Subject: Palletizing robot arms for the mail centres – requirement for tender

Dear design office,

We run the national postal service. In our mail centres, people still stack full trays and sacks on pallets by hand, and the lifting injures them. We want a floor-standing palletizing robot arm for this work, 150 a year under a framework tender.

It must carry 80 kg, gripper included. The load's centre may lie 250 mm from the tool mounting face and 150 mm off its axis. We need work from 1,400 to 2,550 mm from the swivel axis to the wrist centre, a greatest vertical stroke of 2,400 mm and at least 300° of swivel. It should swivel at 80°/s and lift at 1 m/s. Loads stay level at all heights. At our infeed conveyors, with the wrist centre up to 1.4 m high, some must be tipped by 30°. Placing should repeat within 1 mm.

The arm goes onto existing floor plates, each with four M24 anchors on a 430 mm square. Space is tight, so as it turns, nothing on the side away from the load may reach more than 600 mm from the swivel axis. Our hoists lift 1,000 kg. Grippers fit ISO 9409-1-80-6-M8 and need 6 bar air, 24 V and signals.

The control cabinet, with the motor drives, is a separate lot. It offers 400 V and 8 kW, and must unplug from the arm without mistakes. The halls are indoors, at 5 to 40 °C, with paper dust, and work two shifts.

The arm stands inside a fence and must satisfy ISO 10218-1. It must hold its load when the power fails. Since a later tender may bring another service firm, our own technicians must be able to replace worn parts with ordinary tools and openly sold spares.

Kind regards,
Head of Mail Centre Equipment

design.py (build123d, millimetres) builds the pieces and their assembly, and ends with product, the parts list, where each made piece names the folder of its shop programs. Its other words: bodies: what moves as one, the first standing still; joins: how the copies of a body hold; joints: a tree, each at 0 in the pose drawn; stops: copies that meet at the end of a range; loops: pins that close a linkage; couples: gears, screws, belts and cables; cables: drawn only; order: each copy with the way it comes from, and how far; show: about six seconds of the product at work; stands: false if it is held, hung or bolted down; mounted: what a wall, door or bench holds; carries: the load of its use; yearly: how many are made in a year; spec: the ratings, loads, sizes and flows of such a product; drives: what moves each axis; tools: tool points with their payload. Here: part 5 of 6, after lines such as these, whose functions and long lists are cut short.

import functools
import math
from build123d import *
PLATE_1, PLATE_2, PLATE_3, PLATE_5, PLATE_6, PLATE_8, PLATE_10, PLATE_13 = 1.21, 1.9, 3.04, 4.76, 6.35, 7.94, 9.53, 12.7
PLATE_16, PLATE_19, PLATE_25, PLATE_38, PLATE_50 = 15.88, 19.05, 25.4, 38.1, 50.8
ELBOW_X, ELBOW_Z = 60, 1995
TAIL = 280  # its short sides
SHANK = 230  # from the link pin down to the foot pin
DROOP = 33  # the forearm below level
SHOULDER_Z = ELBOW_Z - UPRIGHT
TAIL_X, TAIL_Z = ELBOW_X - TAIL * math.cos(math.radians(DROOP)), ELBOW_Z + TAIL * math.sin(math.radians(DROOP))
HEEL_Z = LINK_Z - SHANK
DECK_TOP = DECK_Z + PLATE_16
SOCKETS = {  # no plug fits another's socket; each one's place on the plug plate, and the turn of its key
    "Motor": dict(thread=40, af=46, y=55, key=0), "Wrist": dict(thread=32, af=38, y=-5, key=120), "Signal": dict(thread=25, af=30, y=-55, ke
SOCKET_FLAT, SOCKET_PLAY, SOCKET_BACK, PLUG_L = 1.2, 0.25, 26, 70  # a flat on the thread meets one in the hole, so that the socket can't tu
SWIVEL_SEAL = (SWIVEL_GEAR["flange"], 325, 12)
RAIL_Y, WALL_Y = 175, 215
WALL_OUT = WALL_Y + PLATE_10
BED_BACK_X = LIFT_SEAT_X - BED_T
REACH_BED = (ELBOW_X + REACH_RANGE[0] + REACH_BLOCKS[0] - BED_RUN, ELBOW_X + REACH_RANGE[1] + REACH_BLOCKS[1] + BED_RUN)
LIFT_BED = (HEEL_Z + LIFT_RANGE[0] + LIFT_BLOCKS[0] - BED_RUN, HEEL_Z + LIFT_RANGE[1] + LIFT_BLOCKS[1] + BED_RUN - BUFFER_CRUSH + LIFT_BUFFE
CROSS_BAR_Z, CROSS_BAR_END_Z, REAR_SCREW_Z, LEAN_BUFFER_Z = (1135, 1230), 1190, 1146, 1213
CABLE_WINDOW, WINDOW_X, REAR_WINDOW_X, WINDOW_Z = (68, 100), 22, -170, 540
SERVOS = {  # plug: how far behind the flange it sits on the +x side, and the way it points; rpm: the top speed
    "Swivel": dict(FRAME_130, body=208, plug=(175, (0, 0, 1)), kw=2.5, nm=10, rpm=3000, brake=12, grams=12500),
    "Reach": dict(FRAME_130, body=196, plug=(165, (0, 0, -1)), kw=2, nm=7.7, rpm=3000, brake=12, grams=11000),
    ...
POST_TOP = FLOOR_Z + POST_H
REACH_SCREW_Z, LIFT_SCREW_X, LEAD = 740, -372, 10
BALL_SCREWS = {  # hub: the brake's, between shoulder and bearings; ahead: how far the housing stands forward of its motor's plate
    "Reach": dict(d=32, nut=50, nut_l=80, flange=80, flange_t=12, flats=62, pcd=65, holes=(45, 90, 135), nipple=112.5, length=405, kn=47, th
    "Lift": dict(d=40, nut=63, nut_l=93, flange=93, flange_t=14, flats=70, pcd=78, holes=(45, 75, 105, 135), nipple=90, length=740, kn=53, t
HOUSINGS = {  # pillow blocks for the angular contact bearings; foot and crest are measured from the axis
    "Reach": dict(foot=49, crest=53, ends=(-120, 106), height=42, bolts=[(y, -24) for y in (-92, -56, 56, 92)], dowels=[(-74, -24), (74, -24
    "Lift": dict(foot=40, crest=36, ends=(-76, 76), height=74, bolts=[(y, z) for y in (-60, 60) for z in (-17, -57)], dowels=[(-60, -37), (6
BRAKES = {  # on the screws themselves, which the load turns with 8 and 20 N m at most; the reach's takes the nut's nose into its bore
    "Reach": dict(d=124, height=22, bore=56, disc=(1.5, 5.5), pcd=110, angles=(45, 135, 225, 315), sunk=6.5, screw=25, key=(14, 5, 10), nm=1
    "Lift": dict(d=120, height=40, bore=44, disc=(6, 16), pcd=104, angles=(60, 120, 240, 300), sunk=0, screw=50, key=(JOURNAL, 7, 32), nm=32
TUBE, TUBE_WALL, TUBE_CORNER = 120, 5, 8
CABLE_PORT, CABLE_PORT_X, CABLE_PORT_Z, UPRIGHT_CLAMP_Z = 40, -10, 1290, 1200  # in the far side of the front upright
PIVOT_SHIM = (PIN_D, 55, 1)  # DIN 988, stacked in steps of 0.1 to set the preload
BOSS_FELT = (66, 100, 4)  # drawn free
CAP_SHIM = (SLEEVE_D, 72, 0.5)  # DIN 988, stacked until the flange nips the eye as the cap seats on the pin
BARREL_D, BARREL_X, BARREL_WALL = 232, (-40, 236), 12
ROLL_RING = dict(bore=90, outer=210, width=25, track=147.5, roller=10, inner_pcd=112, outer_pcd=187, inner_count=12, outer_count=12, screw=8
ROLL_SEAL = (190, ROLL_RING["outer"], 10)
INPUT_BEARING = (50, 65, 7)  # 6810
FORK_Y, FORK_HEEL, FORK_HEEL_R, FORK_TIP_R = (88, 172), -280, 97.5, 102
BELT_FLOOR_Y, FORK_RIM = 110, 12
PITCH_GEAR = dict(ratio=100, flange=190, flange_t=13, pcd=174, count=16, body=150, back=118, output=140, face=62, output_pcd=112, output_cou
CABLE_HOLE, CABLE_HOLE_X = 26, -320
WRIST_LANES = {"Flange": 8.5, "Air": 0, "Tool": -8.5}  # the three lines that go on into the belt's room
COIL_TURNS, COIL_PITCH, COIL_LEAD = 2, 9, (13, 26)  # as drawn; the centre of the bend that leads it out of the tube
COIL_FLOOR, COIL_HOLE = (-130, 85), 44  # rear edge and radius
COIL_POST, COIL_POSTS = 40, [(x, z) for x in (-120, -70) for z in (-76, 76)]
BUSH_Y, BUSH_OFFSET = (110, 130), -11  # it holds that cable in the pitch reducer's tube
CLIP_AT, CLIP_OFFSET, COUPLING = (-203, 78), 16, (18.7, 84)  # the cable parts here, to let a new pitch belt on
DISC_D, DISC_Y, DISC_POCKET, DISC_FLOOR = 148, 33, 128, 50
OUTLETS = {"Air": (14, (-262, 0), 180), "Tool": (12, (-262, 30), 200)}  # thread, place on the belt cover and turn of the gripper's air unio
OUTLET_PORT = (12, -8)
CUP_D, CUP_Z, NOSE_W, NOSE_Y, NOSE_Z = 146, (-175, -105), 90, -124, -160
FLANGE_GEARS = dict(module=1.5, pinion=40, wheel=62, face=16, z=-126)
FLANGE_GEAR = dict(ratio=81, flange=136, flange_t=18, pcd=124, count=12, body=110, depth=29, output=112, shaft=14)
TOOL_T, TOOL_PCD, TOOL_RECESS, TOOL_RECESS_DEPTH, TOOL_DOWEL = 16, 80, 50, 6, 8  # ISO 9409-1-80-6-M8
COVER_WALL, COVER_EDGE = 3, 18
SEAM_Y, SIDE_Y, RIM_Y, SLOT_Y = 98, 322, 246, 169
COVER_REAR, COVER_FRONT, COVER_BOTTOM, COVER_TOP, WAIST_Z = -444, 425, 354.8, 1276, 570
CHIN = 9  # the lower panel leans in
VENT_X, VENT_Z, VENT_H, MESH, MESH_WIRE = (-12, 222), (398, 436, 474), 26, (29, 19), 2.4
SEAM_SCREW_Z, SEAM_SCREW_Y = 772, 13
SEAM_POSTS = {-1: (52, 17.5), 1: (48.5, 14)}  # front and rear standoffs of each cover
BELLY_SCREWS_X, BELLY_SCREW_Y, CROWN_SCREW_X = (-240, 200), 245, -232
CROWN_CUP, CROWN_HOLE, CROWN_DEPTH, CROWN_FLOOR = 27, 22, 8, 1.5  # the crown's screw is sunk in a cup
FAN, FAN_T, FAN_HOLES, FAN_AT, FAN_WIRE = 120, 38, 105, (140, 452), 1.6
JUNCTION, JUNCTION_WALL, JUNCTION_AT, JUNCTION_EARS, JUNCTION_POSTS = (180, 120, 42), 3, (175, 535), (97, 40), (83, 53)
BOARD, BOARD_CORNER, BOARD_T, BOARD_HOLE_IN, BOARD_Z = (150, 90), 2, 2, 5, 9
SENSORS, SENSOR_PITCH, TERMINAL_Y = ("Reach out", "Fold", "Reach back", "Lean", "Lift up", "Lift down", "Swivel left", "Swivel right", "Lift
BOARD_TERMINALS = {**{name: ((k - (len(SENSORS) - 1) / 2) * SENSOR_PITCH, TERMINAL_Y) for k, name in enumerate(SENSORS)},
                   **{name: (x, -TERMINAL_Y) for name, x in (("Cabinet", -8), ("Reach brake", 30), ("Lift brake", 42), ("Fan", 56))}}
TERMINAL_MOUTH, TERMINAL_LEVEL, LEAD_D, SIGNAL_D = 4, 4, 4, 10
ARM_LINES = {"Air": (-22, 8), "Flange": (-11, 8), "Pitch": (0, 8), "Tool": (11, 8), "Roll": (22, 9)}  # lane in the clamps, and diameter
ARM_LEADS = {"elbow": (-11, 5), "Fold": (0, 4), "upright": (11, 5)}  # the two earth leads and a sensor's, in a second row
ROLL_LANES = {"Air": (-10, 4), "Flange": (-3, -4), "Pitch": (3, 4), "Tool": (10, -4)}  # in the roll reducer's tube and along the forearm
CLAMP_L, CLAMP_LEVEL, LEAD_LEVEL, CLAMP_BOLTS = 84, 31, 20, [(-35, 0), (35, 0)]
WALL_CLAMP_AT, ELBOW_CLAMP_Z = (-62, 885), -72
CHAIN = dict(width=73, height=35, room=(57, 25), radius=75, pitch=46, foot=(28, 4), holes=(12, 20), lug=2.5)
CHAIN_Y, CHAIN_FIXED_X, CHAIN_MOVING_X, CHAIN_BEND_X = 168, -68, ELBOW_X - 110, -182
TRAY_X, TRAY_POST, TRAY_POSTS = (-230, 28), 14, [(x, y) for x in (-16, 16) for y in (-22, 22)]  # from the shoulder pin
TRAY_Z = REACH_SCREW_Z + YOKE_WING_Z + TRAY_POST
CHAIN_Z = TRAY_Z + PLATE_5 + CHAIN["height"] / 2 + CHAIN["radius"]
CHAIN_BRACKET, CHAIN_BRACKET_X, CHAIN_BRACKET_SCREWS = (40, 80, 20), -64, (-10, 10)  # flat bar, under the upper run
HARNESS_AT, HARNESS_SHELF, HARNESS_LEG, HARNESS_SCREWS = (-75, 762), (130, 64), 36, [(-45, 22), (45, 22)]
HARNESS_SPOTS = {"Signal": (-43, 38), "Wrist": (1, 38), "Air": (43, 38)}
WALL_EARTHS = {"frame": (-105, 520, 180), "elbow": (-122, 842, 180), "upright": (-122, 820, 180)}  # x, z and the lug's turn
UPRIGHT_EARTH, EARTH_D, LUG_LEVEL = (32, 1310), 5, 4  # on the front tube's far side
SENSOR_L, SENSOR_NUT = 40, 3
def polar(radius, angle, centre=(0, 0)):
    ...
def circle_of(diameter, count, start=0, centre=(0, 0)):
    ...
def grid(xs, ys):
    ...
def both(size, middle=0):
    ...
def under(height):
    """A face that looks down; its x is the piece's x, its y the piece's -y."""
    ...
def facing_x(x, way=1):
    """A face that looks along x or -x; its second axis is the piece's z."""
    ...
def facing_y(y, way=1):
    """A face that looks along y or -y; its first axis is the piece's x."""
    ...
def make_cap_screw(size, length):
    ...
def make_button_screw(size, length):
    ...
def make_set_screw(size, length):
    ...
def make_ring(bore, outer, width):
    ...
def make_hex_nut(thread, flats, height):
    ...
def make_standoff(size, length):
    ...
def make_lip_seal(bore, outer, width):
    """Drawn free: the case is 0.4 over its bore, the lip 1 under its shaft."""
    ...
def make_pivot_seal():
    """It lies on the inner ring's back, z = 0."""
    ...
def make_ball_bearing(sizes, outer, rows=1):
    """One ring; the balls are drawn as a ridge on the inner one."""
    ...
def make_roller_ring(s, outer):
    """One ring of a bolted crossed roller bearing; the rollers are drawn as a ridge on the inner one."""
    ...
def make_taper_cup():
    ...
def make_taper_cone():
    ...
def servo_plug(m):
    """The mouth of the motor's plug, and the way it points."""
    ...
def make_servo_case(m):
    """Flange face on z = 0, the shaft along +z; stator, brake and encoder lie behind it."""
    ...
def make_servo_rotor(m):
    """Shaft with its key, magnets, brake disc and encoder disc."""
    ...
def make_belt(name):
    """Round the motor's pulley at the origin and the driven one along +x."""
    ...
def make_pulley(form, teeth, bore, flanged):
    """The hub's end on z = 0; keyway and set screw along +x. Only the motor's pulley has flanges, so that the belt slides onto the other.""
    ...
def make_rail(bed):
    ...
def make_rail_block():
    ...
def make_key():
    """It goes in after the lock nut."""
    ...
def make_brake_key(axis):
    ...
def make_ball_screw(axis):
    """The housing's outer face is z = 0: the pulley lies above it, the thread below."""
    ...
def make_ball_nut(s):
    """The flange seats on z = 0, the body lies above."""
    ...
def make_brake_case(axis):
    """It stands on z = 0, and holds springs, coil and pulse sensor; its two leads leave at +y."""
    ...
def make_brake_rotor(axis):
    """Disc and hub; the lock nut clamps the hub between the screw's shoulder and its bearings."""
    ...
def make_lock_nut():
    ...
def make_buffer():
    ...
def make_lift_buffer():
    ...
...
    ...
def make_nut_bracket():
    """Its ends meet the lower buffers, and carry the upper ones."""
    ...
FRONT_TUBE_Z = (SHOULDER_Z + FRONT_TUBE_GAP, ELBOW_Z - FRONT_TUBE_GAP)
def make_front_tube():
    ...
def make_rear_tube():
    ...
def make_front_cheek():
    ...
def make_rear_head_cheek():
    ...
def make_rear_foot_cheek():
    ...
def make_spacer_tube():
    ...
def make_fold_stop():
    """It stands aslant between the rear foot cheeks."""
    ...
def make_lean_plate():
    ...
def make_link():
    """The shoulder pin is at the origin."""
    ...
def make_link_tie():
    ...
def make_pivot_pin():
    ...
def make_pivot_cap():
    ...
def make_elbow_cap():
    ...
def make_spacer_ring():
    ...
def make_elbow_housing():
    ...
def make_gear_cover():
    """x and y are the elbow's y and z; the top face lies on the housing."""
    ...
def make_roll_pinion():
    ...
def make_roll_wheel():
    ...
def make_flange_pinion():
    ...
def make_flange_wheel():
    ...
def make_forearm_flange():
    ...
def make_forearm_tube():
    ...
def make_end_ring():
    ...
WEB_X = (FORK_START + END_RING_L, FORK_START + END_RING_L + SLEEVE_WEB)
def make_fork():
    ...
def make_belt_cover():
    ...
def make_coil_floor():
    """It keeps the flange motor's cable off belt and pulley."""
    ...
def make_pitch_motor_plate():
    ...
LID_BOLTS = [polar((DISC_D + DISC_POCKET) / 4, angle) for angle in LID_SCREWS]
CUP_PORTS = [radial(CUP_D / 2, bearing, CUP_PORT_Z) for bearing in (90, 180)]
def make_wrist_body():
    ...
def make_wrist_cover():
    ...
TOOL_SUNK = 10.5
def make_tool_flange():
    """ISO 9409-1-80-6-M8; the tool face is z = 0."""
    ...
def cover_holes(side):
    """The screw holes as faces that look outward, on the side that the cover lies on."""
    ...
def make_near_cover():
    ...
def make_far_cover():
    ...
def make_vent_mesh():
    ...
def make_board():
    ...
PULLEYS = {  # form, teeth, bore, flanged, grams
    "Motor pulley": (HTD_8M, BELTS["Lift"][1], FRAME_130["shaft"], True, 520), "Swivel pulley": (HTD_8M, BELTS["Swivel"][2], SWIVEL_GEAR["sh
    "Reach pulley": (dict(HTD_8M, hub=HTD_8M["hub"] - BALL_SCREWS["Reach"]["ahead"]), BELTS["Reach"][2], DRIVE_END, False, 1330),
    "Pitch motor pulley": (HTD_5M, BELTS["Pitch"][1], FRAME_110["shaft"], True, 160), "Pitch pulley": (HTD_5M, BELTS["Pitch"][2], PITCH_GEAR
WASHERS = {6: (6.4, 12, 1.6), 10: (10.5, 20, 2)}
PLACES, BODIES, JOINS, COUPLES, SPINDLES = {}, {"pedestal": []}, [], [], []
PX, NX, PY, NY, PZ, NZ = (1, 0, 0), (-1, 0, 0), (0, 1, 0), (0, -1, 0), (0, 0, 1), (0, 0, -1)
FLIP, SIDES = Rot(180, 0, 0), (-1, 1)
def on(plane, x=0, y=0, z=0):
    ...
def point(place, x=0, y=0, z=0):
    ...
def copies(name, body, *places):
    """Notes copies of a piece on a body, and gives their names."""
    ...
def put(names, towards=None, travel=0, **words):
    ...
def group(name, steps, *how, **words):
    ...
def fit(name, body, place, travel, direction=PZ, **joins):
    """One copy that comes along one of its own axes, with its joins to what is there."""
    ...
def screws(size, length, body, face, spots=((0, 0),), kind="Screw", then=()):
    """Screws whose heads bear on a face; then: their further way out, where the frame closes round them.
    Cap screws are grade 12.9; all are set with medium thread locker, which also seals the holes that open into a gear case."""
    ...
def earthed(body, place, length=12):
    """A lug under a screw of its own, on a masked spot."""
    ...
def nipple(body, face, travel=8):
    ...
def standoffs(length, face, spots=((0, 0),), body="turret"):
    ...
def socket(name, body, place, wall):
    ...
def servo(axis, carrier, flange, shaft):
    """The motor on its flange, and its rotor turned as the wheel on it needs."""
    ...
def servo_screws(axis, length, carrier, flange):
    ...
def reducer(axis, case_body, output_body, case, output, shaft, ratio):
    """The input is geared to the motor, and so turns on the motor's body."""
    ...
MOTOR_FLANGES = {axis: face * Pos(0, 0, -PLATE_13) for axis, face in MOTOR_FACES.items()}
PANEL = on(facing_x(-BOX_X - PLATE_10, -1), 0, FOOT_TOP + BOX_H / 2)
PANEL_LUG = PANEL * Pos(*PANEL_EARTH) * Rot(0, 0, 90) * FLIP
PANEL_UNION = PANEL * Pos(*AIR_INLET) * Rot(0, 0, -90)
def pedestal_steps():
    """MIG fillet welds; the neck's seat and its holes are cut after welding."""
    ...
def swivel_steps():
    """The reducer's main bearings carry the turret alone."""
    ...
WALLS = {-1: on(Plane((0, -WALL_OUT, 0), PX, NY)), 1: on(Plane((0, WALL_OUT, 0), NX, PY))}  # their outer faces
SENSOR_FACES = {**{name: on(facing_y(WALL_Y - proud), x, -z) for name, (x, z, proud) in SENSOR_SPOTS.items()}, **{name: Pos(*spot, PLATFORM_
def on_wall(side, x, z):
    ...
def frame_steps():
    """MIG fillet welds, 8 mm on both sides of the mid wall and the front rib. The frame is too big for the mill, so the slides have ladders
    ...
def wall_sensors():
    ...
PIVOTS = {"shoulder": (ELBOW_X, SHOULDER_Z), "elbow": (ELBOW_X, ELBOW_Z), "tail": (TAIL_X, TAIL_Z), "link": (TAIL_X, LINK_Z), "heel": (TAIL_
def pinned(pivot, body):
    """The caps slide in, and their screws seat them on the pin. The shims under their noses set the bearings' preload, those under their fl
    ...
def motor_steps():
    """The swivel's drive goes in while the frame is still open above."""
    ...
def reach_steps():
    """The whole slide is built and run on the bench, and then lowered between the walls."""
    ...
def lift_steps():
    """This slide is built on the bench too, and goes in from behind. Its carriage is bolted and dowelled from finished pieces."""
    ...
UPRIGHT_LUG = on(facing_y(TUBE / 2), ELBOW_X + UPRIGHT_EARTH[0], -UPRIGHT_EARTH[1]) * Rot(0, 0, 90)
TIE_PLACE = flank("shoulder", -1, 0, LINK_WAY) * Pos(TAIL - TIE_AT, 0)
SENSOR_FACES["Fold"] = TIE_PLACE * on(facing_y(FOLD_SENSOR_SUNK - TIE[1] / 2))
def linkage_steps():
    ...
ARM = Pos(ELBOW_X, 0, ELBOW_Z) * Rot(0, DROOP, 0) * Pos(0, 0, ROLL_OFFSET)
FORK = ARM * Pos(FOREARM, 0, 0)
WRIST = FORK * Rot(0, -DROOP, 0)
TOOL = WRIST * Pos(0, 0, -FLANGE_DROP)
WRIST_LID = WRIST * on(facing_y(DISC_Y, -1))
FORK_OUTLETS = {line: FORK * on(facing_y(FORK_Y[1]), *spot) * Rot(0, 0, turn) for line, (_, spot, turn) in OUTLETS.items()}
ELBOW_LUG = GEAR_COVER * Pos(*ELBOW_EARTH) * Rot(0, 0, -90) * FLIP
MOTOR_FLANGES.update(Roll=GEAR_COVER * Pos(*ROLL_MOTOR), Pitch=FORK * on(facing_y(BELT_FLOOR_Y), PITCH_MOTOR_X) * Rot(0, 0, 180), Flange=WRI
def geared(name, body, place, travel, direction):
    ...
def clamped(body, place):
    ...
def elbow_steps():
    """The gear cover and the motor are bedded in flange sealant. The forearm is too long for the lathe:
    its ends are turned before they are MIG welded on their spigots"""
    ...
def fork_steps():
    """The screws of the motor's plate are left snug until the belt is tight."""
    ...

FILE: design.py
def wrist_steps():
    body, p, g, flange, output = "wrist", PITCH_GEAR, FLANGE_GEAR, MOTOR_FLANGES["Flange"], TOOL * Pos(0, 0, TOOL_T)
    wheel, shaft = WRIST * on(under(FLANGE_GEARS["z"])) * Rot(0, 0, 90), flange * Rot(0, 0, 90 + 180 / FLANGE_GEARS["pinion"])
    gear_steps = [put(reducer("Flange", body, "flange", output, output, output * Rot(0, 0, -90), -g["ratio"])), *geared("Flange wheel", "flange input", wheel, 30, NZ)]
    motor = [put(servo("Flange", body, flange, shaft)), *geared("Flange pinion", "flange rotor", shaft * Pos(0, 0, CUP_Z[1] - FLANGE_GEARS["z"]), 30, PZ)]
    COUPLES.append({"follows": "flange rotor", "drive": "flange input", "ratio": FLANGE_GEARS["wheel"] / FLANGE_GEARS["pinion"], "between": ["Flange pinion-1", "Flange wheel-1"]})
    return [fit("Wrist body", body, WRIST, 20, NY), screws(8, 25, body, WRIST * on(facing_y(DISC_FLOOR, -1)), circle_of(p["output_pcd"], p["output_count"], 22.5)),
            nipple(body, WRIST * on(CUP_PORTS[0])), screws(6, 12, body, WRIST * on(CUP_PORTS[1])),
            fit("Wrist cover", body, WRIST_LID, 20), screws(4, 10, body, WRIST_LID * Pos(0, 0, PLATE_3), LID_BOLTS, "Button screw"), *group("flange reducer", gear_steps, NZ, 70),
            screws(5, 25, body, output * on(under(FLANGE_SEAT - g["flange_t"] + 5.5)), circle_of(g["pcd"], g["count"], 180 / g["count"])), *group("flange motor", motor, PZ, 45), servo_screws("Flange", 20, body, flange),
            fit("Tool flange", "flange", TOOL, 10, NZ), screws(10, 20, "flange", TOOL * on(under(TOOL_SUNK)), tool_fixings())]


JUNCTION_PLACE = on_wall(1, *JUNCTION_AT)
HARNESS_PLACE = on(Plane((HARNESS_AT[0], WALL_OUT, HARNESS_AT[1]), NX, NZ))


def wall_lug(name):
    x, z, turn = WALL_EARTHS[name]
    return on_wall(1, x, z) * Rot(0, 0, turn)


def electric_steps():
    body, fan = "turret", on_wall(-1, *FAN_AT)
    level = lambda z: JUNCTION_PLACE * Pos(0, 0, z)
    steps = [fit(name, body, fan * Pos(0, 0, z), 20) for name, z in (("Fan guard", 0), ("Fan", FAN_WIRE), ("Fan guard", FAN_WIRE + FAN_T))]
    steps += [screws(4, 50, body, fan * Pos(0, 0, FAN_T + 2 * FAN_WIRE), grid(both(FAN_HOLES / 2), both(FAN_HOLES / 2)))]
    steps += [fit("Junction box", body, level(0), 20), screws(5, 12, body, level(JUNCTION_WALL), JUNCTION_SCREWS), fit("Board", body, level(BOARD_Z), 40), screws(3, 6, body, level(BOARD_Z + BOARD_T), BOARD_HOLES),
              fit("Junction lid", body, level(JUNCTION[2]), 10), screws(4, 10, body, level(JUNCTION[2] + JUNCTION_WALL), JUNCTION_LID_SCREWS, "Button screw")]
    steps += [step for name in WALL_EARTHS for step in earthed(body, wall_lug(name))]
    steps += [fit("Edge strip", body, on_wall(side, x, WINDOW_Z) * Pos(0, 0, -PLATE_10), 15, snap=[wall]) for side, wall in zip(SIDES, ("Near wall-1", "Far wall-1")) for x in WINDOWS[side]]
    return steps


def harness_steps():
    """The arm's lines are laid from their sockets through the wall's clamp, the chain and the upright's clamp."""
    body, carriage, foot = "turret", "reach carriage", CHAIN["foot"][1]
    tray, spots = Pos(ELBOW_X, CHAIN_Y, TRAY_Z), {name: HARNESS_PLACE * Pos(*spot) for name, spot in HARNESS_SPOTS.items()}
    shelf = [put(copies("Harness bracket", body, HARNESS_PLACE)), *socket("Signal", body, spots["Signal"], PLATE_3), *socket("Wrist", body, spots["Wrist"], PLATE_3),
             fit("Air coupling", body, spots["Air"], 20), fit("Union nut", body, spots["Air"] * Pos(0, 0, -PLATE_3) * FLIP, 20)]
    steps = [*group("harness bracket", shelf, PY, 30), screws(5, 12, body, HARNESS_PLACE * on(facing_y(PLATE_3)), [(x, -z) for x, z in HARNESS_SCREWS]), *[fit(f"{name} plug", body, spots[name], 20) for name in ("Signal", "Wrist")]]
    steps += [standoffs(TRAY_POST, tray * Pos(0, 0, -TRAY_POST), TRAY_POSTS, carriage), fit("Chain tray", carriage, tray, 450), screws(5, 12, carriage, tray * Pos(0, 0, PLATE_5), TRAY_POSTS, "Button screw"),
              put(copies("Cable chain", body, Pos(CHAIN_BEND_X, CHAIN_Y, CHAIN_Z)) + copies("Chain end", carriage, Pos(CHAIN_MOVING_X, CHAIN_Y, TRAY_Z + PLATE_5)), PZ, 450),
              screws(5, 12, carriage, tray * Pos(0, 0, PLATE_5 + foot), chain_screws(CHAIN_MOVING_X - ELBOW_X), "Button screw"),
              fit("Chain bracket", body, Pos(CHAIN_BRACKET_X, WALL_Y, CHAIN_SEAT_Z), 150, PX), screws(6, 20, body, WALLS[1], [(-x, z) for x, z in CHAIN_BRACKET_BOLTS]),
              screws(5, 12, body, Pos(0, CHAIN_Y, CHAIN_SEAT_Z + foot), chain_screws(CHAIN_FIXED_X), "Button screw")]
    return steps + clamped(body, on_wall(1, *WALL_CLAMP_AT) * Rot(0, 0, 180)) + clamped("front upright", on(facing_y(TUBE / 2), ELBOW_X + CABLE_PORT_X, -UPRIGHT_CLAMP_Z))


def cover_steps():
    steps = [standoffs(length, face) for side, y in SEAM_SCREWS_Y.items()
             for length, face in zip(SEAM_POSTS[side], (HOUSING_FACES["Reach"] * Pos(SEAM_SCREW_Z - REACH_SCREW_Z, -y), on(facing_x(BED_BACK_X - PLATE_19, -1), -y, REAR_SCREW_Z)))]
    for name, side, travel in (("Far cover", 1, 250), ("Near cover", -1, 450)):
        chin = Plane((sum(VENT_X) / 2, side * SIDE_Y, WAIST_Z), (-side, 0, 0), (0, -side * math.cos(math.radians(CHIN)), math.sin(math.radians(CHIN))))
        vent = on(chin, 0, (WAIST_Z - VENT_Z[1] - VENT_H / 2) / math.cos(math.radians(CHIN)), COVER_WALL)
        steps += group(name.lower(), [put(copies(name, "turret", Pos())), fit("Vent mesh", "turret", vent, 10, glue=[f"{name}-1"])], (0, side, 0), travel)
    for side in SIDES:
        crown = Pos(CROWN_SCREW_X, side * CROWN_Y, CROWN_SEAT_Z)
        steps += [fit("Crown cup", "turret", crown * Pos(0, 0, CROWN_DEPTH), 12), screws(5, 12, "turret", crown * Pos(0, 0, CROWN_FLOOR), kind="Button screw")]
    return steps + [screws(5, 12, "turret", on(face, z=0.08), kind="Button screw") for side in SIDES for face in cover_holes(side)]


ORDER = [*group("pedestal", pedestal_steps()), *swivel_steps(), *frame_steps(), *motor_steps(), *reach_steps(), *lift_steps(), *wall_sensors(), *linkage_steps(),
         *group("arm", elbow_steps() + fork_steps() + wrist_steps(), PZ, 200), *pinned("elbow", "elbow"), *pinned("tail", "elbow"), *electric_steps(), *harness_steps(), *cover_steps()]


def placed(name, piece):
    return [place * piece for place in PLACES[name]]


# ---------------------------------------------------------------- cables
def leg(body, *corners, frame=Location()):
    return body, [Vector(point(frame, *corner)) for corner in corners]


def cable(diameter, *legs, finish="black rubber", bend=3.5):
    """Each leg is tied to its body, with bends of so many diameters; between two legs the cable hangs free. The cable ties are not drawn"""
    through = []
    for body, corners in legs:
        ways = [(b - a).normalized() for a, b in zip(corners, corners[1:])]
        spots = [(corners[0], ways[0])]
        for corner, before, after in zip(corners[1:], ways, ways[1:]):
            run = bend * diameter * math.tan(math.radians(before.get_angle(after)) / 2)
            spots += [(corner - before * run, before), (corner + after * run, after)]
        through += [[body, [round(c, 1) for c in spot], [round(c, 3) for c in heading]] for spot, heading in spots + [(corners[-1], ways[-1])]]
    return {"d": diameter, "finish": finish, "through": through}


def wire(diameter, *corners, **words):
    return cable(diameter, leg("turret", *corners), **words)


def run(start, *moves):
    """Corners from a start: each move sets the coordinates that it names."""
    corners = [tuple(start)]
    for move in moves:
        corners.append(tuple(move.get(axis, c) for axis, c in zip("xyz", corners[-1])) if isinstance(move, dict) else tuple(move))
    return corners


def to(**coordinates):
    return coordinates


def plug(axis, out=0):
    mouth, heading = servo_plug(SERVOS[axis])
    return tuple(point(MOTOR_FLANGES[axis], *(mouth + heading * out)))


def lug_end(place, out=0):
    return tuple(point(place, 20 + out, 0, LUG_LEVEL))


def outlet_end(place, out=0):
    return tuple(point(place, OUTLET_PORT[0] + out, 0, OUTLET_PORT[1]))


def from_socket(y, across=0, up=0):
    return [tuple(point(PANEL, y + across, up, PLATE_8 - depth)) for depth in (SOCKET_BACK, 70)]


def sensor_end(name, out=0):
    return tuple(point(SENSOR_FACES[name], 0, 0, SENSOR_L + out))


def terminal(name, out=0):
    x, y = BOARD_TERMINALS[name]
    return tuple(point(JUNCTION_PLACE, x, y + math.copysign(TERMINAL_MOUTH + out, y), ENTRY_Z))


def at_bracket(name, end, across=0, out=0):
    """The last two corners of a line at the harness bracket: -1 at the socket's back, above it; 1 at the plug, below."""
    x, y = HARNESS_SPOTS[name]
    mouth = (AIR_COUPLING_ENDS if name == "Air" else (-SOCKET_BACK, PLUG_L))[end > 0]
    return [tuple(point(HARNESS_PLACE, x - across, y + out, level)) for level in (PLUG_L + 50 if end > 0 else -SOCKET_BACK - 16, mouth)]


LEAD_Y, HARNESS_Y = WALL_OUT + ENTRY_Z, WALL_OUT + HARNESS_SPOTS["Wrist"][1]

CABLE_BACK, POCKET_Y, COIL_Y = BARREL_X[0] - PLATE_13 - CLAMP_LEVEL, DISC_Y - OUTLET_PORT[1], BELT_FLOOR_Y + COIL_POST + COUPLING[0] / 2 + 1
EARTH, POWER, HOSE, CONTROL = "green rubber", "orange rubber", "blue plastic", "grey rubber"
MAIN_SOCKET_Y, WRIST_SOCKET_Y, SIGNAL_SOCKET_Y = [s["y"] for s in SOCKETS.values()]
ARM_STARTS = {"Air": [outlet_end(PANEL_UNION), outlet_end(PANEL_UNION, 28), to(x=-168), to(x=-135, y=-70, z=128)], "Flange": from_socket(WRIST_SOCKET_Y, 0, 9), "Pitch": from_socket(WRIST_SOCKET_Y),
              "Tool": from_socket(SIGNAL_SOCKET_Y, 4, -4), "Roll": from_socket(WRIST_SOCKET_Y, 0, -9)}
ARM_BREAKS = {"Air": ("Air", 0, 0), "Flange": ("Wrist", -7, -3), "Pitch": ("Wrist", 1, -6), "Tool": ("Signal", -4, -3), "Roll": ("Wrist", 3, 6)}  # the socket on the bracket, and the place on its back
ARM_FINISHES = {"Air": HOSE, "Tool": CONTROL}
PORT_LANES = {**dict(zip(("Air", "Flange", "Pitch", "elbow", "Roll", "Tool"), circle_of(22, 6, 180))), "Fold": (0, 0)}  # in the front upright's grommet


def up_the_swivel(start, lane, level, *moves):
    """From the plug plate through the swivel's tube, untied as far as the frame's wall, so that it has 700 to twist in."""
    return [leg("pedestal", *run(*start, to(x=-80, y=lane[1], z=level), to(x=lane[0]), to(z=DECK_TOP))), leg("turret", *run((*lane, POST_TOP), *moves))]


def to_bracket(name):
    """Out of the far window, to its plug."""
    (lane, diameter), (socket_name, across, out) = ARM_LINES[name], ARM_BREAKS[name]
    moves = [to(z=565), to(x=WINDOW_X + lane, y=150), to(y=HARNESS_Y + out), *at_bracket(socket_name, 1, across, out)]
    return cable(diameter, *up_the_swivel(ARM_STARTS[name], (0.9 * lane, 0), 93 - lane, *moves), finish=ARM_FINISHES.get(name, "black rubber"))


def over_the_carriage(name, start, *onward):
    """Through the wall's clamp, over the wall's edge and round the chain; then along the tray and in a bow, outside the links, to the upright's clamp: 430 or more from the chain's foot."""
    (lane, _), level = (ARM_LINES[name], CLAMP_LEVEL) if name in ARM_LINES else (ARM_LEADS[name], LEAD_LEVEL)
    r, y, (x, z) = CHAIN["radius"] + (level - 27) * 0.8, CHAIN_Y - lane, WALL_CLAMP_AT
    bend = [(a, y, b) for angle in range(105, 270, 30) for a, b in [polar(r / math.cos(math.radians(15)), angle, (CHAIN_BEND_X, CHAIN_Z))]]
    fixed = run(*start, (x + lane, WALL_OUT + level, z - 22), to(z=z + 28), to(x=lane, z=CHAIN_Z + r - 60), to(z=CHAIN_Z + r), to(y=y), *bend, to(x=CHAIN_BEND_X))
    clamp = (ELBOW_X + CABLE_PORT_X + lane, TUBE / 2 + level, UPRIGHT_CLAMP_Z - 12)
    return [leg("turret", *fixed), leg("reach carriage", (CHAIN_MOVING_X, y, CHAIN_Z - r), (ELBOW_X - 40, y, CHAIN_Z - r)),
            leg("front upright", *run((clamp[0] + 45, 135 + level - CLAMP_LEVEL, SHOULDER_Z + 190), (clamp[0], clamp[1], clamp[2] - 20), to(z=UPRIGHT_CLAMP_Z + 22), *onward))]


def into_the_upright(name, lane):
    x, z = PORT_LANES[name]
    return [to(x=ELBOW_X + CABLE_PORT_X + x, z=CABLE_PORT_Z - 48), to(z=CABLE_PORT_Z + z), to(y=lane)]


def up_the_upright(name, lane):
    """Through the grommet, up the front upright's tube in a slack wave, and round the elbow pin."""
    return [*into_the_upright(name, lane), to(z=CABLE_PORT_Z + 100), to(x=ELBOW_X + 45, z=CABLE_PORT_Z + 300), to(x=ELBOW_X - 30, z=FRONT_TUBE_Z[1]), to(x=ELBOW_X - 62, z=ELBOW_Z - 70), to(z=ELBOW_Z - 30)]


def arm_line(name, *ends):
    """From its socket on the bracket to the elbow's clamp."""
    (lane, diameter), (socket_name, across, out) = ARM_LINES[name], ARM_BREAKS[name]
    if name in ROLL_LANES:
        onward = [(CABLE_BACK, lane, ELBOW_CLAMP_Z + 22), (CABLE_BACK, *ROLL_LANES[name]), (BARREL_X[0], *ROLL_LANES[name])]
    else:
        onward = [(CABLE_BACK, lane, ELBOW_CLAMP_Z + 40), *[point(ARM.inverse(), *plug(name, out)) for out in (56, 0)]]
    return cable(diameter, *over_the_carriage(name, at_bracket(socket_name, -1, across, out)[::-1], *up_the_upright(name, lane)), leg("elbow", (CABLE_BACK, lane, ELBOW_CLAMP_Z - 20), *onward, frame=ARM), *ends,
                 finish=ARM_FINISHES.get(name, "black rubber"))


def down_the_forearm(name, *moves):
    """It lies untied from the elbow's clamp to the plug in the fork's web: 1120 for the roll's 180 degrees either way."""
    return leg("forearm", *run((WEB_X[0], *ROLL_LANES[name]), to(x=WEB_X[1] + 15), *moves), frame=FORK)


def to_belt_room(name, level, *corners):
    return down_the_forearm(name, to(x=CABLE_HOLE_X - 45, y=20, z=WRIST_LANES[name]), to(x=CABLE_HOLE_X), to(y=level), *corners)


def to_outlet(name):
    return to_belt_room(name, FORK_Y[1] + OUTLET_PORT[1], point(FORK.inverse(), *outlet_end(FORK_OUTLETS[name])))


def coil():
    """From the coupling round the pitch axis, down the reducer's tube and out of the disc to the flange motor."""
    lane, lead, end = CLIP_AT[1] - CLIP_OFFSET, COIL_LEAD[1], math.degrees(math.atan2(*COIL_LEAD[::-1]))
    spiral = [polar(math.hypot(*COIL_LEAD) + lead + COIL_PITCH * turn / 360 + 1, end + turn) for turn in range(360 * COIL_TURNS, 0, -24)]
    spiral += [polar(lead * 1.06, turn, COIL_LEAD) for turn in range(43, -90, -38)]
    turns, half = [point(WRIST, x, COIL_Y, z) for x, z in spiral], len(spiral) // 2
    inside = [(BUSH_OFFSET, COIL_Y, 0), (BUSH_OFFSET, BUSH_Y[0] - 5, 0), (0, 75, 0), (0, POCKET_Y, 0), (-106, POCKET_Y, 0), (-106, -18, 0), (-51, -18, -39)]
    return [leg("forearm", *[point(FORK, x, COIL_Y, lane) for x in (CLIP_AT[0] + COUPLING[1] / 2, COIL_FLOOR[0])], *turns[:half]), leg("wrist", *turns[half:], *[point(WRIST, *spot) for spot in inside], plug("Flange"))]


def to_box(name):
    """Along the far wall, under the arm's lines, and down into the junction box."""
    x, _, z = terminal(name)
    return [to(y=LEAD_Y, z=672 - 7 * SENSORS.index(name)), to(x=x), to(z=z)]


def rear_window(x, y, z):
    """Over the platform to the far wall, and out through its rear window."""
    return [to(x=REAR_WINDOW_X + x, y=y), to(y=175), to(z=WINDOW_Z + z), to(y=LEAD_Y + 4)]


def front_window(y, z):
    """Down behind the thrust beam, under the far bed, and out through the front window."""
    return [to(y=y), to(z=600), to(y=y + 100), to(x=WINDOW_X + 24, z=z), to(y=LEAD_Y + 6)]


def brake_lead(axis, across):
    b = BRAKES[axis]
    return tuple(point(HOUSING_FACES[axis], across, -b["d"] / 2 - 2, -HOUSINGS[axis]["height"] - b["height"] / 2))


# The controller, the drives, the braking resistor and the stop circuit stand in a cabinet of their own, which is left out: the cables end at the plug plate.
# 400 V, motor socket: swivel, reach and lift motors (10 A, 30 A peak), 4 x 2.5 mm2 each, with the brake's and the encoder's pairs in the same cable.
# 400 V, wrist socket: roll, pitch and flange motors (5 A, 15 A peak), 4 x 1 mm2 each, likewise. Each motor's brake takes 24 V 0.8 A at most from its drive.
# The encoders keep their turns without a battery, so the robot stays mastered when it is unplugged.
# 24 V 3.1 A, signal socket, to the board (fuse 5 A): four limit switches, four range sensors and the screw brakes' two pulse sensors, each with a core back to the cabinet;
# the fan (0.3 A); the screw brakes (1.5 A and 1 A), each with a suppressor, behind two force-guided relays in series. Each relay has its own channel of the stop circuit,
# and their break contacts report back, so that a welded contact bars the next start. A second cable takes 24 V 2 A and six signals to the tool socket on the fork.
# Air, 6 bar: from the union on the plug plate to the one on the fork, for the gripper.
# Earth: from the wrist socket to lugs on the plug plate and the frame; from the frame to lugs on the front upright and the elbow; to each motor in its own cable.
# Stop: the cabinet's stop circuit cuts the drives and closes all eight brakes. The stop buttons open it, and so does each switch and range sensor,
# and a difference between a screw's pulses and its motor's encoder, as when a belt breaks.
CABLES = [
    cable(11, *up_the_swivel(from_socket(MAIN_SOCKET_Y, 0, -11), (12, -13), 75, to(z=530), to(x=100, y=4), to(x=plug("Swivel")[0], z=505), to(y=plug("Swivel")[1]), plug("Swivel")), finish=POWER),
    cable(11, *up_the_swivel(from_socket(MAIN_SOCKET_Y), (0, -16), 90, to(z=plug("Reach")[2]), to(x=70, y=plug("Reach")[1]), plug("Reach")), finish=POWER),
    cable(11, *up_the_swivel(from_socket(MAIN_SOCKET_Y, 0, 11), (-12, -13), 105, to(z=WINDOW_Z), to(x=5, y=-170), to(y=-270), to(x=plug("Lift")[0], z=plug("Lift")[2]), plug("Lift")), finish=POWER),
    *[to_bracket(name) for name in ARM_LINES],
    arm_line("Roll"),
    arm_line("Pitch", down_the_forearm("Pitch", *[point(FORK.inverse(), *plug("Pitch", out)) for out in (40, 0)])),
    arm_line("Flange", to_belt_room("Flange", COIL_Y, to(x=CABLE_HOLE_X + 35, z=CLIP_AT[1] - CLIP_OFFSET), to(x=CLIP_AT[0] - COUPLING[1] / 2))),
    cable(ARM_LINES["Flange"][1], *coil(), bend=3),
    arm_line("Tool", to_outlet("Tool")),
    arm_line("Air", to_outlet("Air")),
    cable(SIGNAL_D, *up_the_swivel(from_socket(SIGNAL_SOCKET_Y, -3, 3), (6, 14), 93, to(z=525), to(x=WINDOW_X, y=150), to(y=HARNESS_Y + 16), *at_bracket("Signal", 1, 3, 4)), finish=CONTROL),
    wire(SIGNAL_D, *run(at_bracket("Signal", -1, 3, 4)[1], to(z=840), to(x=70, y=290), to(z=425), terminal("Cabinet", 68), terminal("Cabinet")), finish=CONTROL),
    cable(4, leg("pedestal", *run(lug_end(PANEL_LUG), lug_end(PANEL_LUG, 20), to(x=-165), *from_socket(WRIST_SOCKET_Y, -8, 5)[::-1])), finish=EARTH),
    cable(EARTH_D, *up_the_swivel(from_socket(WRIST_SOCKET_Y, -8, -5), (-8, 12), 105, to(z=520), to(x=0, y=150), to(y=246), lug_end(wall_lug("frame"), 20), lug_end(wall_lug("frame"))), finish=EARTH),
    cable(EARTH_D, *over_the_carriage("upright", [lug_end(wall_lug("upright")), lug_end(wall_lug("upright"), 10), to(x=WALL_CLAMP_AT[0] + 11, y=WALL_OUT + LEAD_LEVEL)], lug_end(UPRIGHT_LUG, 25), lug_end(UPRIGHT_LUG)), finish=EARTH),
    cable(EARTH_D, *over_the_carriage("elbow", [lug_end(wall_lug("elbow")), lug_end(wall_lug("elbow"), 8), to(x=WALL_CLAMP_AT[0] - 11, y=WALL_OUT + LEAD_LEVEL)], *up_the_upright("elbow", -32)),
          leg("elbow", point(ELBOW_LUG, 75, 0, 25), lug_end(ELBOW_LUG, 15), lug_end(ELBOW_LUG)), finish=EARTH),
    wire(LEAD_D, *run(sensor_end("Reach out"), sensor_end("Reach out", 15), to(z=740), *to_box("Reach out"))),
    wire(LEAD_D, *run(sensor_end("Reach back"), sensor_end("Reach back", 15), to(z=740), *to_box("Reach back"))),
    wire(LEAD_D, *run(sensor_end("Lean"), sensor_end("Lean", 15), to(x=-270, z=1150), *to_box("Lean"))),
    wire(LEAD_D, *run(sensor_end("Lift up"), sensor_end("Lift up", 15), to(x=-290, z=1100), *to_box("Lift up"))),
    wire(LEAD_D, *run(sensor_end("Lift down"), sensor_end("Lift down", 15), to(z=560), *to_box("Lift down"))),
    wire(LEAD_D, *run(sensor_end("Swivel left"), sensor_end("Swivel left", 15), *rear_window(8, 0, 30), *to_box("Swivel left"))),
    wire(LEAD_D, *run(sensor_end("Swivel right"), sensor_end("Swivel right", 15), *rear_window(-8, 0, 30), *to_box("Swivel right"))),
    wire(LEAD_D, *run(brake_lead("Lift", 4), to(y=81), to(z=428), *rear_window(22, 81, 30), *to_box("Lift screw"))),
    wire(LEAD_D, *run(brake_lead("Lift", -4), to(y=81), to(z=420), *rear_window(-22, 81, -30), to(y=LEAD_Y, z=445), to(x=terminal("Lift brake")[0]), terminal("Lift brake"))),
    wire(LEAD_D, *run(brake_lead("Reach", 4), *front_window(90, 578), *to_box("Reach screw"))),
    wire(LEAD_D, *run(brake_lead("Reach", -4), *front_window(82, 540), to(z=435), terminal("Reach brake", 58), terminal("Reach brake"))),
    wire(LEAD_D, *run(terminal("Fan"), to(z=455), to(x=45), to(z=503), to(y=-245), to(z=FAN_AT[1]), to(x=FAN_AT[0] - FAN / 2))),
    # The fold sensor's lead lies untied from the grommet to the links' tie. Its bight in the tube pays out as the links swing down
    cable(LEAD_D, *over_the_carriage("Fold", [terminal("Fold"), to(z=828), to(x=WALL_CLAMP_AT[0], y=WALL_OUT + LEAD_LEVEL)], *into_the_upright("Fold", 0), to(z=CABLE_PORT_Z - 70),
                                     to(x=ELBOW_X + 45, y=-40), to(z=CABLE_PORT_Z - 130), to(x=ELBOW_X - 35, y=0), to(z=FRONT_TUBE_Z[0] - 40)),
          leg("link", point(TIE_PLACE, -70, -20, 0), point(TIE_PLACE, -50, 42, 0), sensor_end("Fold", 15), sensor_end("Fold")))]


if __name__ == "__main__":
    assembly = Compound(children=[
        *placed("Foot plate", make_foot_plate()),  # Foot plate
        *placed("Foot pad", make_foot_pad()),  # Foot pad
        *placed("Pedestal side", make_pedestal_side()),  # Pedestal side
        *placed("Pedestal front", make_pedestal_front()),  # Pedestal front
        *placed("Pedestal back", make_pedestal_back()),  # Pedestal back
        *placed("Pedestal rib", make_pedestal_rib()),  # Pedestal rib
        *placed("Deck", make_deck()),  # Deck
        *placed("Neck", make_neck()),  # Neck
        *placed("Plug plate", make_plug_plate()),  # Plug plate
        *placed("Motor socket", make_socket(SOCKETS["Motor"])),  # Motor socket
        *placed("Motor socket nut", make_socket_nut(SOCKETS["Motor"])),  # Motor socket nut
        *placed("Wrist socket", make_socket(SOCKETS["Wrist"])),  # Wrist socket
        *placed("Wrist socket nut", make_socket_nut(SOCKETS["Wrist"])),  # Wrist socket nut
        *placed("Signal socket", make_socket(SOCKETS["Signal"])),  # Signal socket
        *placed("Signal socket nut", make_socket_nut(SOCKETS["Signal"])),  # Signal socket nut
        *placed("Air union", make_outlet(OUTLETS["Air"][0])),  # Air union
        *placed("Union nut", make_hex_nut(14, 17, SENSOR_NUT)),  # Union nut
        *placed("Earth lug", make_earth_lug()),  # Earth lug
        *placed("Washer M6", make_ring(*WASHERS[6])),  # Washer M6
        *placed("Screw M6x10", make_cap_screw(6, 10)),  # Screw M6x10
        *placed("Screw M6x16", make_cap_screw(6, 16)),  # Screw M6x16
        *placed("Swivel reducer case", make_swivel_gear_case()),  # Swivel reducer case
        *placed("Swivel reducer output", make_swivel_gear_output()),  # Swivel reducer output
        *placed("Swivel reducer input", make_swivel_gear_input()),  # Swivel reducer input
        *placed("Screw M10x45", make_cap_screw(10, 45)),  # Screw M10x45
        *placed("Grease nipple", make_grease_nipple()),  # Grease nipple
        *placed("Screw M6x12", make_cap_screw(6, 12)),  # Screw M6x12
        *placed("Blanking plug", make_blanking_plug()),  # Blanking plug
        *placed("Turntable", make_turntable()),  # Turntable
        *placed("Swivel seal", make_lip_seal(*SWIVEL_SEAL)),  # Swivel seal
        *placed("Screw M12x50", make_cap_screw(12, 50)),  # Screw M12x50
        *placed("Swivel dog", make_swivel_dog()),  # Swivel dog
        *placed("Screw M10x40", make_cap_screw(10, 40)),  # Screw M10x40
        *placed("Swivel stop", make_swivel_stop()),  # Swivel stop
        *placed("Dowel", make_dowel()),  # Dowel
        *placed("Screw M12x80", make_cap_screw(12, 80)),  # Screw M12x80
        *placed("Screw M8x20", make_cap_screw(8, 20)),  # Screw M8x20
        *placed("Platform", make_platform()),  # Platform
        *placed("Near wall", make_near_wall()),  # Near wall
        *placed("Far wall", make_far_wall()),  # Far wall
        *placed("Mid wall", make_mid_wall()),  # Mid wall
        *placed("Front rib", make_front_rib()),  # Front rib
        *placed("Rear gusset", make_rear_gusset()),  # Rear gusset
        *placed("Screw M12x40", make_cap_screw(12, 40)),  # Screw M12x40
        *placed("Range sensor", make_sensor()),  # Range sensor
        *placed("Sensor nut", make_hex_nut(12, 17, SENSOR_NUT)),  # Sensor nut
        *placed("Swivel pulley", make_pulley(*PULLEYS["Swivel pulley"][:4])),  # Swivel pulley
        *placed("Set screw M6x10", make_set_screw(6, 10)),  # Set screw M6x10
        *placed("Post", make_post()),  # Post
        *placed("Swivel motor plate", make_swivel_motor_plate()),  # Swivel motor plate
        *placed("Swivel motor", make_servo_case(SERVOS["Swivel"])),  # Swivel motor
        *placed("Swivel rotor", make_servo_rotor(SERVOS["Swivel"])),  # Swivel rotor
        *placed("Screw M8x25", make_cap_screw(8, 25)),  # Screw M8x25
        *placed("Motor pulley", make_pulley(*PULLEYS["Motor pulley"][:4])),  # Motor pulley
        *placed("Swivel belt", make_belt("Swivel")),  # Swivel belt
        *placed("Washer M10", make_ring(*WASHERS[10])),  # Washer M10
        *placed("Screw M10x100", make_cap_screw(10, 100)),  # Screw M10x100
        *placed("Swivel guard", make_swivel_guard()),  # Swivel guard
        *placed("Button screw M5x12", make_button_screw(5, 12)),  # Button screw M5x12
        *placed("Thrust beam", make_thrust_beam()),  # Thrust beam
        *placed("Reach bed", make_reach_bed()),  # Reach bed
        *placed("Bed tie", make_bed_tie()),  # Bed tie
        *placed("Front wall", make_front_wall()),  # Front wall
        *placed("Reach rail", make_rail(REACH_BED)),  # Reach rail
        *placed("Screw M8x30", make_cap_screw(8, 30)),  # Screw M8x30
        *placed("Rail block", make_rail_block()),  # Rail block
        *placed("Reach yoke", make_reach_yoke()),  # Reach yoke
        *placed("Reach boss", make_reach_boss()),  # Reach boss
        *placed("Reach pad", make_reach_pad()),  # Reach pad
        *placed("Pivot bearing outer ring", make_taper_cup()),  # Pivot bearing outer ring
        *placed("Pivot bearing inner ring", make_taper_cone()),  # Pivot bearing inner ring
        *placed("Boss seal", make_ring(*BOSS_FELT)),  # Boss seal
        *placed("Reach screw", make_ball_screw("Reach")),  # Reach screw
        *placed("Reach nut", make_ball_nut(BALL_SCREWS["Reach"])),  # Reach nut
        *placed("Reach brake key", make_brake_key("Reach")),  # Reach brake key
        *placed("Reach brake case", make_brake_case("Reach")),  # Reach brake case
        *placed("Reach brake rotor", make_brake_rotor("Reach")),  # Reach brake rotor
        *placed("Screw housing", make_screw_housing()),  # Screw housing
        *placed("Thrust bearing outer ring", make_ball_bearing(BALL_SCREWS["Reach"]["thrust"], outer=True, rows=2)),  # Thrust bearing outer ring
        *placed("Thrust bearing inner ring", make_ball_bearing(BALL_SCREWS["Reach"]["thrust"], outer=False, rows=2)),  # Thrust bearing inner ring
        *placed("Lock nut", make_lock_nut()),  # Lock nut
        *placed("Clamp ring", make_clamp_ring()),  # Clamp ring
        *placed("Key", make_key()),  # Key
        *placed("Screw M6x25", make_cap_screw(6, 25)),  # Screw M6x25
        *placed("Reach pulley", make_pulley(*PULLEYS["Reach pulley"][:4])),  # Reach pulley
        *placed("Screw M12x110", make_cap_screw(12, 110)),  # Screw M12x110
        *placed("Reach motor plate", make_reach_motor_plate()),  # Reach motor plate
        *placed("Reach motor", make_servo_case(SERVOS["Reach"])),  # Reach motor
        *placed("Reach rotor", make_servo_rotor(SERVOS["Reach"])),  # Reach rotor
        *placed("Reach belt", make_belt("Reach")),  # Reach belt
        *placed("Screw M10x30", make_cap_screw(10, 30)),  # Screw M10x30
        *placed("Belt hood", make_belt_hood()),  # Belt hood
        *placed("Bed shim", make_bed_shim()),  # Bed shim
        *placed("End stop", make_end_stop()),  # End stop
        *placed("Buffer", make_buffer()),  # Buffer
        *placed("Rear wall", make_rear_wall()),  # Rear wall
        *placed("Lift bed", make_lift_bed()),  # Lift bed
        *placed("Cross bar", make_cross_bar()),  # Cross bar
        *placed("Buffer seat", make_buffer_seat()),  # Buffer seat
        *placed("Buffer block", make_buffer_block()),  # Buffer block
        *placed("Lift rail", make_rail(LIFT_BED)),  # Lift rail
        *placed("Screw M10x35", make_cap_screw(10, 35)),  # Screw M10x35
        *placed("Lift plate", make_lift_plate()),  # Lift plate
        *placed("Lift lug", make_lift_lug()),  # Lift lug
        *placed("Nut bracket", make_nut_bracket()),  # Nut bracket
        *placed("Lift buffer", make_lift_buffer()),  # Lift buffer
        *placed("Lift screw", make_ball_screw("Lift")),  # Lift screw
        *placed("Lift nut", make_ball_nut(BALL_SCREWS["Lift"])),  # Lift nut
        *placed("Brake key", make_brake_key("Lift")),  # Brake key
        *placed("Brake case", make_brake_case("Lift")),  # Brake case
        *placed("Brake rotor", make_brake_rotor("Lift")),  # Brake rotor
        *placed("Lift housing", make_lift_housing()),  # Lift housing
        *placed("Lift bearing outer ring", make_ball_bearing(BALL_SCREWS["Lift"]["thrust"], outer=True, rows=4)),  # Lift bearing outer ring
        *placed("Lift bearing inner ring", make_ball_bearing(BALL_SCREWS["Lift"]["thrust"], outer=False, rows=4)),  # Lift bearing inner ring
        *placed("Screw M6x50", make_cap_screw(6, 50)),  # Screw M6x50
        *placed("Screw pulley", make_pulley(*PULLEYS["Screw pulley"][:4])),  # Screw pulley
        *placed("Standoff M5x60", make_standoff(5, 60)),  # Standoff M5x60
        *placed("Lift guard", make_lift_guard()),  # Lift guard
        *placed("Lift motor plate", make_lift_motor_plate()),  # Lift motor plate
        *placed("Lift motor", make_servo_case(SERVOS["Lift"])),  # Lift motor
        *placed("Lift rotor", make_servo_rotor(SERVOS["Lift"])),  # Lift rotor
        *placed("Lift belt", make_belt("Lift")),  # Lift belt
        *placed("Limit switch", make_sensor()),  # Limit switch
        *placed("Front tube", make_front_tube()),  # Front tube
        *placed("Front cheek", make_front_cheek()),  # Front cheek
        *placed("Spacer tube", make_spacer_tube()),  # Spacer tube
        *placed("Grommet", make_grommet()),  # Grommet
        *placed("Pivot seal", make_pivot_seal()),  # Pivot seal
        *placed("Rear tube", make_rear_tube()),  # Rear tube
        *placed("Rear head cheek", make_rear_head_cheek()),  # Rear head cheek
        *placed("Rear foot cheek", make_rear_foot_cheek()),  # Rear foot cheek
        *placed("Lean plate", make_lean_plate()),  # Lean plate
        *placed("Fold stop", make_fold_stop()),  # Fold stop
        *placed("Link tie", make_link_tie()),  # Link tie
        *placed("Link", make_link()),  # Link
        *placed("Pivot pin", make_pivot_pin()),  # Pivot pin
        *placed("Pivot shim", make_ring(*PIVOT_SHIM)),  # Pivot shim
        *placed("Cap shim", make_ring(*CAP_SHIM)),  # Cap shim
        *placed("Pivot cap", make_pivot_cap()),  # Pivot cap
        *placed("Spacer ring", make_spacer_ring()),  # Spacer ring
        *placed("Forearm flange", make_forearm_flange()),  # Forearm flange
        *placed("Forearm tube", make_forearm_tube()),  # Forearm tube
        *placed("End ring", make_end_ring()),  # End ring
        *placed("Elbow housing", make_elbow_housing()),  # Elbow housing
        *placed("Roll reducer case", make_roll_gear_case()),  # Roll reducer case
        *placed("Roll reducer output", make_roll_gear_output()),  # Roll reducer output
        *placed("Roll reducer input", make_roll_gear_input()),  # Roll reducer input
        *placed("Roll bearing outer ring", make_roller_ring(ROLL_RING, outer=True)),  # Roll bearing outer ring
        *placed("Roll bearing inner ring", make_roller_ring(ROLL_RING, outer=False)),  # Roll bearing inner ring
        *placed("Screw M8x50", make_cap_screw(8, 50)),  # Screw M8x50
        *placed("Roll seal", make_lip_seal(*ROLL_SEAL)),  # Roll seal
        *placed("Screw M8x140", make_cap_screw(8, 140)),  # Screw M8x140
        *placed("Roll wheel", make_roll_wheel()),  # Roll wheel
        *placed("Gear cover", make_gear_cover()),  # Gear cover
        *placed("Input bearing outer ring", make_ball_bearing(INPUT_BEARING, outer=True)),  # Input bearing outer ring
        *placed("Input bearing inner ring", make_ball_bearing(INPUT_BEARING, outer=False)),  # Input bearing inner ring
        *placed("Roll motor", make_servo_case(SERVOS["Roll"])),  # Roll motor
        *placed("Roll rotor", make_servo_rotor(SERVOS["Roll"])),  # Roll rotor
        *placed("Roll pinion", make_roll_pinion()),  # Roll pinion
        *placed("Set screw M6x8", make_set_screw(6, 8)),  # Set screw M6x8
        *placed("Cable clamp", make_cable_clamp()),  # Cable clamp
        *placed("Screw M5x50", make_cap_screw(5, 50)),  # Screw M5x50
        *placed("Fork", make_fork()),  # Fork
        *placed("Web seal", make_web_seal()),  # Web seal
        *placed("Pitch reducer case", make_pitch_gear_case()),  # Pitch reducer case
        *placed("Pitch reducer output", make_pitch_gear_output()),  # Pitch reducer output
        *placed("Pitch reducer input", make_pitch_gear_input()),  # Pitch reducer input
        *placed("Pitch motor plate", make_pitch_motor_plate()),  # Pitch motor plate
        *placed("Screw M6x20", make_cap_screw(6, 20)),  # Screw M6x20
        *placed("Pitch motor", make_servo_case(SERVOS["Pitch"])),  # Pitch motor
        *placed("Pitch rotor", make_servo_rotor(SERVOS["Pitch"])),  # Pitch rotor
        *placed("Pitch motor pulley", make_pulley(*PULLEYS["Pitch motor pulley"][:4])),  # Pitch motor pulley
        *placed("Set screw M5x10", make_set_screw(5, 10)),  # Set screw M5x10
        *placed("Pitch pulley", make_pulley(*PULLEYS["Pitch pulley"][:4])),  # Pitch pulley
        *placed("Pitch belt", make_belt("Pitch")),  # Pitch belt
        *placed("Cable bush", make_cable_bush()),  # Cable bush
        *placed("Standoff M5x40", make_standoff(5, 40)),  # Standoff M5x40
        *placed("Coil floor", make_coil_floor()),  # Coil floor
        *placed("Cable clip", make_cable_clip()),  # Cable clip
        *placed("Cable coupling", make_cable_coupling()),  # Cable coupling
        *placed("Belt cover", make_belt_cover()),  # Belt cover
        *placed("Tool socket", make_outlet(OUTLETS["Tool"][0])),  # Tool socket
        *placed("Flange reducer case", make_flange_gear_case()),  # Flange reducer case
        *placed("Flange reducer output", make_flange_gear_output()),  # Flange reducer output
        *placed("Flange reducer input", make_flange_gear_input()),  # Flange reducer input
        *placed("Flange wheel", make_flange_wheel()),  # Flange wheel
        *placed("Set screw M5x8", make_set_screw(5, 8)),  # Set screw M5x8
        *placed("Flange motor", make_servo_case(SERVOS["Flange"])),  # Flange motor
        *placed("Flange rotor", make_servo_rotor(SERVOS["Flange"])),  # Flange rotor
        *placed("Flange pinion", make_flange_pinion()),  # Flange pinion
        *placed("Wrist body", make_wrist_body()),  # Wrist body
        *placed("Wrist cover", make_wrist_cover()),  # Wrist cover
        *placed("Button screw M4x10", make_button_screw(4, 10)),  # Button screw M4x10
        *placed("Screw M5x25", make_cap_screw(5, 25)),  # Screw M5x25
        *placed("Screw M5x20", make_cap_screw(5, 20)),  # Screw M5x20
        *placed("Tool flange", make_tool_flange()),  # Tool flange
        *placed("Screw M10x20", make_cap_screw(10, 20)),  # Screw M10x20
        *placed("Elbow cap", make_elbow_cap()),  # Elbow cap
        *placed("Fan guard", make_fan_guard()),  # Fan guard
        *placed("Fan", make_fan()),  # Fan
        *placed("Screw M4x50", make_cap_screw(4, 50)),  # Screw M4x50
        *placed("Junction box", make_junction_box()),  # Junction box
        *placed("Screw M5x12", make_cap_screw(5, 12)),  # Screw M5x12
        *placed("Board", make_board()),  # Board
        *placed("Screw M3x6", make_cap_screw(3, 6)),  # Screw M3x6
        *placed("Junction lid", make_junction_lid()),  # Junction lid
        *placed("Edge strip", make_edge_strip()),  # Edge strip
        *placed("Harness bracket", make_harness_bracket()),  # Harness bracket
        *placed("Air coupling", make_air_coupling()),  # Air coupling
        *placed("Signal plug", make_plug(SOCKETS["Signal"])),  # Signal plug
        *placed("Wrist plug", make_plug(SOCKETS["Wrist"])),  # Wrist plug
        *placed("Standoff M5x14", make_standoff(5, 14)),  # Standoff M5x14
        *placed("Chain tray", make_chain_tray()),  # Chain tray
        *placed("Cable chain", make_cable_chain()),  # Cable chain
        *placed("Chain end", make_chain_end()),  # Chain end
        *placed("Chain bracket", make_chain_bracket()),  # Chain bracket
        *placed("Standoff M5x52", make_standoff(5, 52)),  # Standoff M5x52
        *placed("Standoff M5x17.5", make_standoff(5, 17.5)),  # Standoff M5x17.5
        *placed("Standoff M5x48.5", make_standoff(5, 48.5)),  # Standoff M5x48.5
        *placed("Far cover", make_far_cover()),  # Far cover
        *placed("Vent mesh", make_vent_mesh()),  # Vent mesh

        *placed("Near cover", make_near_cover()),  # Near cover
        *placed("Crown cup", make_crown_cup()),  # Crown cup
    ])


def hinge(name, carrier, moves, at, axis, span):
    return {"name": name, "type": "hinge", "on": carrier, "moves": moves, "at": list(at), "axis": list(axis), **({"range": list(span)} if span else {})}


def slide(name, at, axis, span, **words):
    return {"name": name, "type": "slide", "on": "turret", "moves": f"{name} carriage", "at": list(at), "axis": list(axis), "range": list(span), **words}


def pin_at(pivot):
    return [PIVOTS[pivot][0], 0, PIVOTS[pivot][1]]


def drive(axis, rated, peak, speed):
    return {"joint": axis.lower(), "by": [f"{axis} motor-1", f"{axis} rotor-1"], "rated": rated, "peak": peak, "speed": speed, "brake": True}


def stand(reach, lift, seconds, **others):
    dx, dz = ELBOW_X + reach - TAIL_X, SHOULDER_Z - HEEL_Z - lift
    span = math.hypot(dx, dz)
    droop = math.degrees(math.acos((TAIL**2 + span**2 - SHANK**2) / (2 * TAIL * span)) - math.atan2(dz, dx))
    return {"move": {"reach": reach, "lift": lift, "pitch": round(DROOP - droop + others.pop("tilt", 0), 2), **others}, "seconds": seconds}


SHOW = [stand(50, 130, 1.1, swivel=-45), stand(20, -40, 1), stand(110, -110, 1.6, swivel=60, flange=180), stand(140, 20, 1), stand(60, -40, 1, swivel=25, flange=60, roll=60, tilt=-35), stand(0, 0, 1, swivel=0, flange=0, roll=0)]
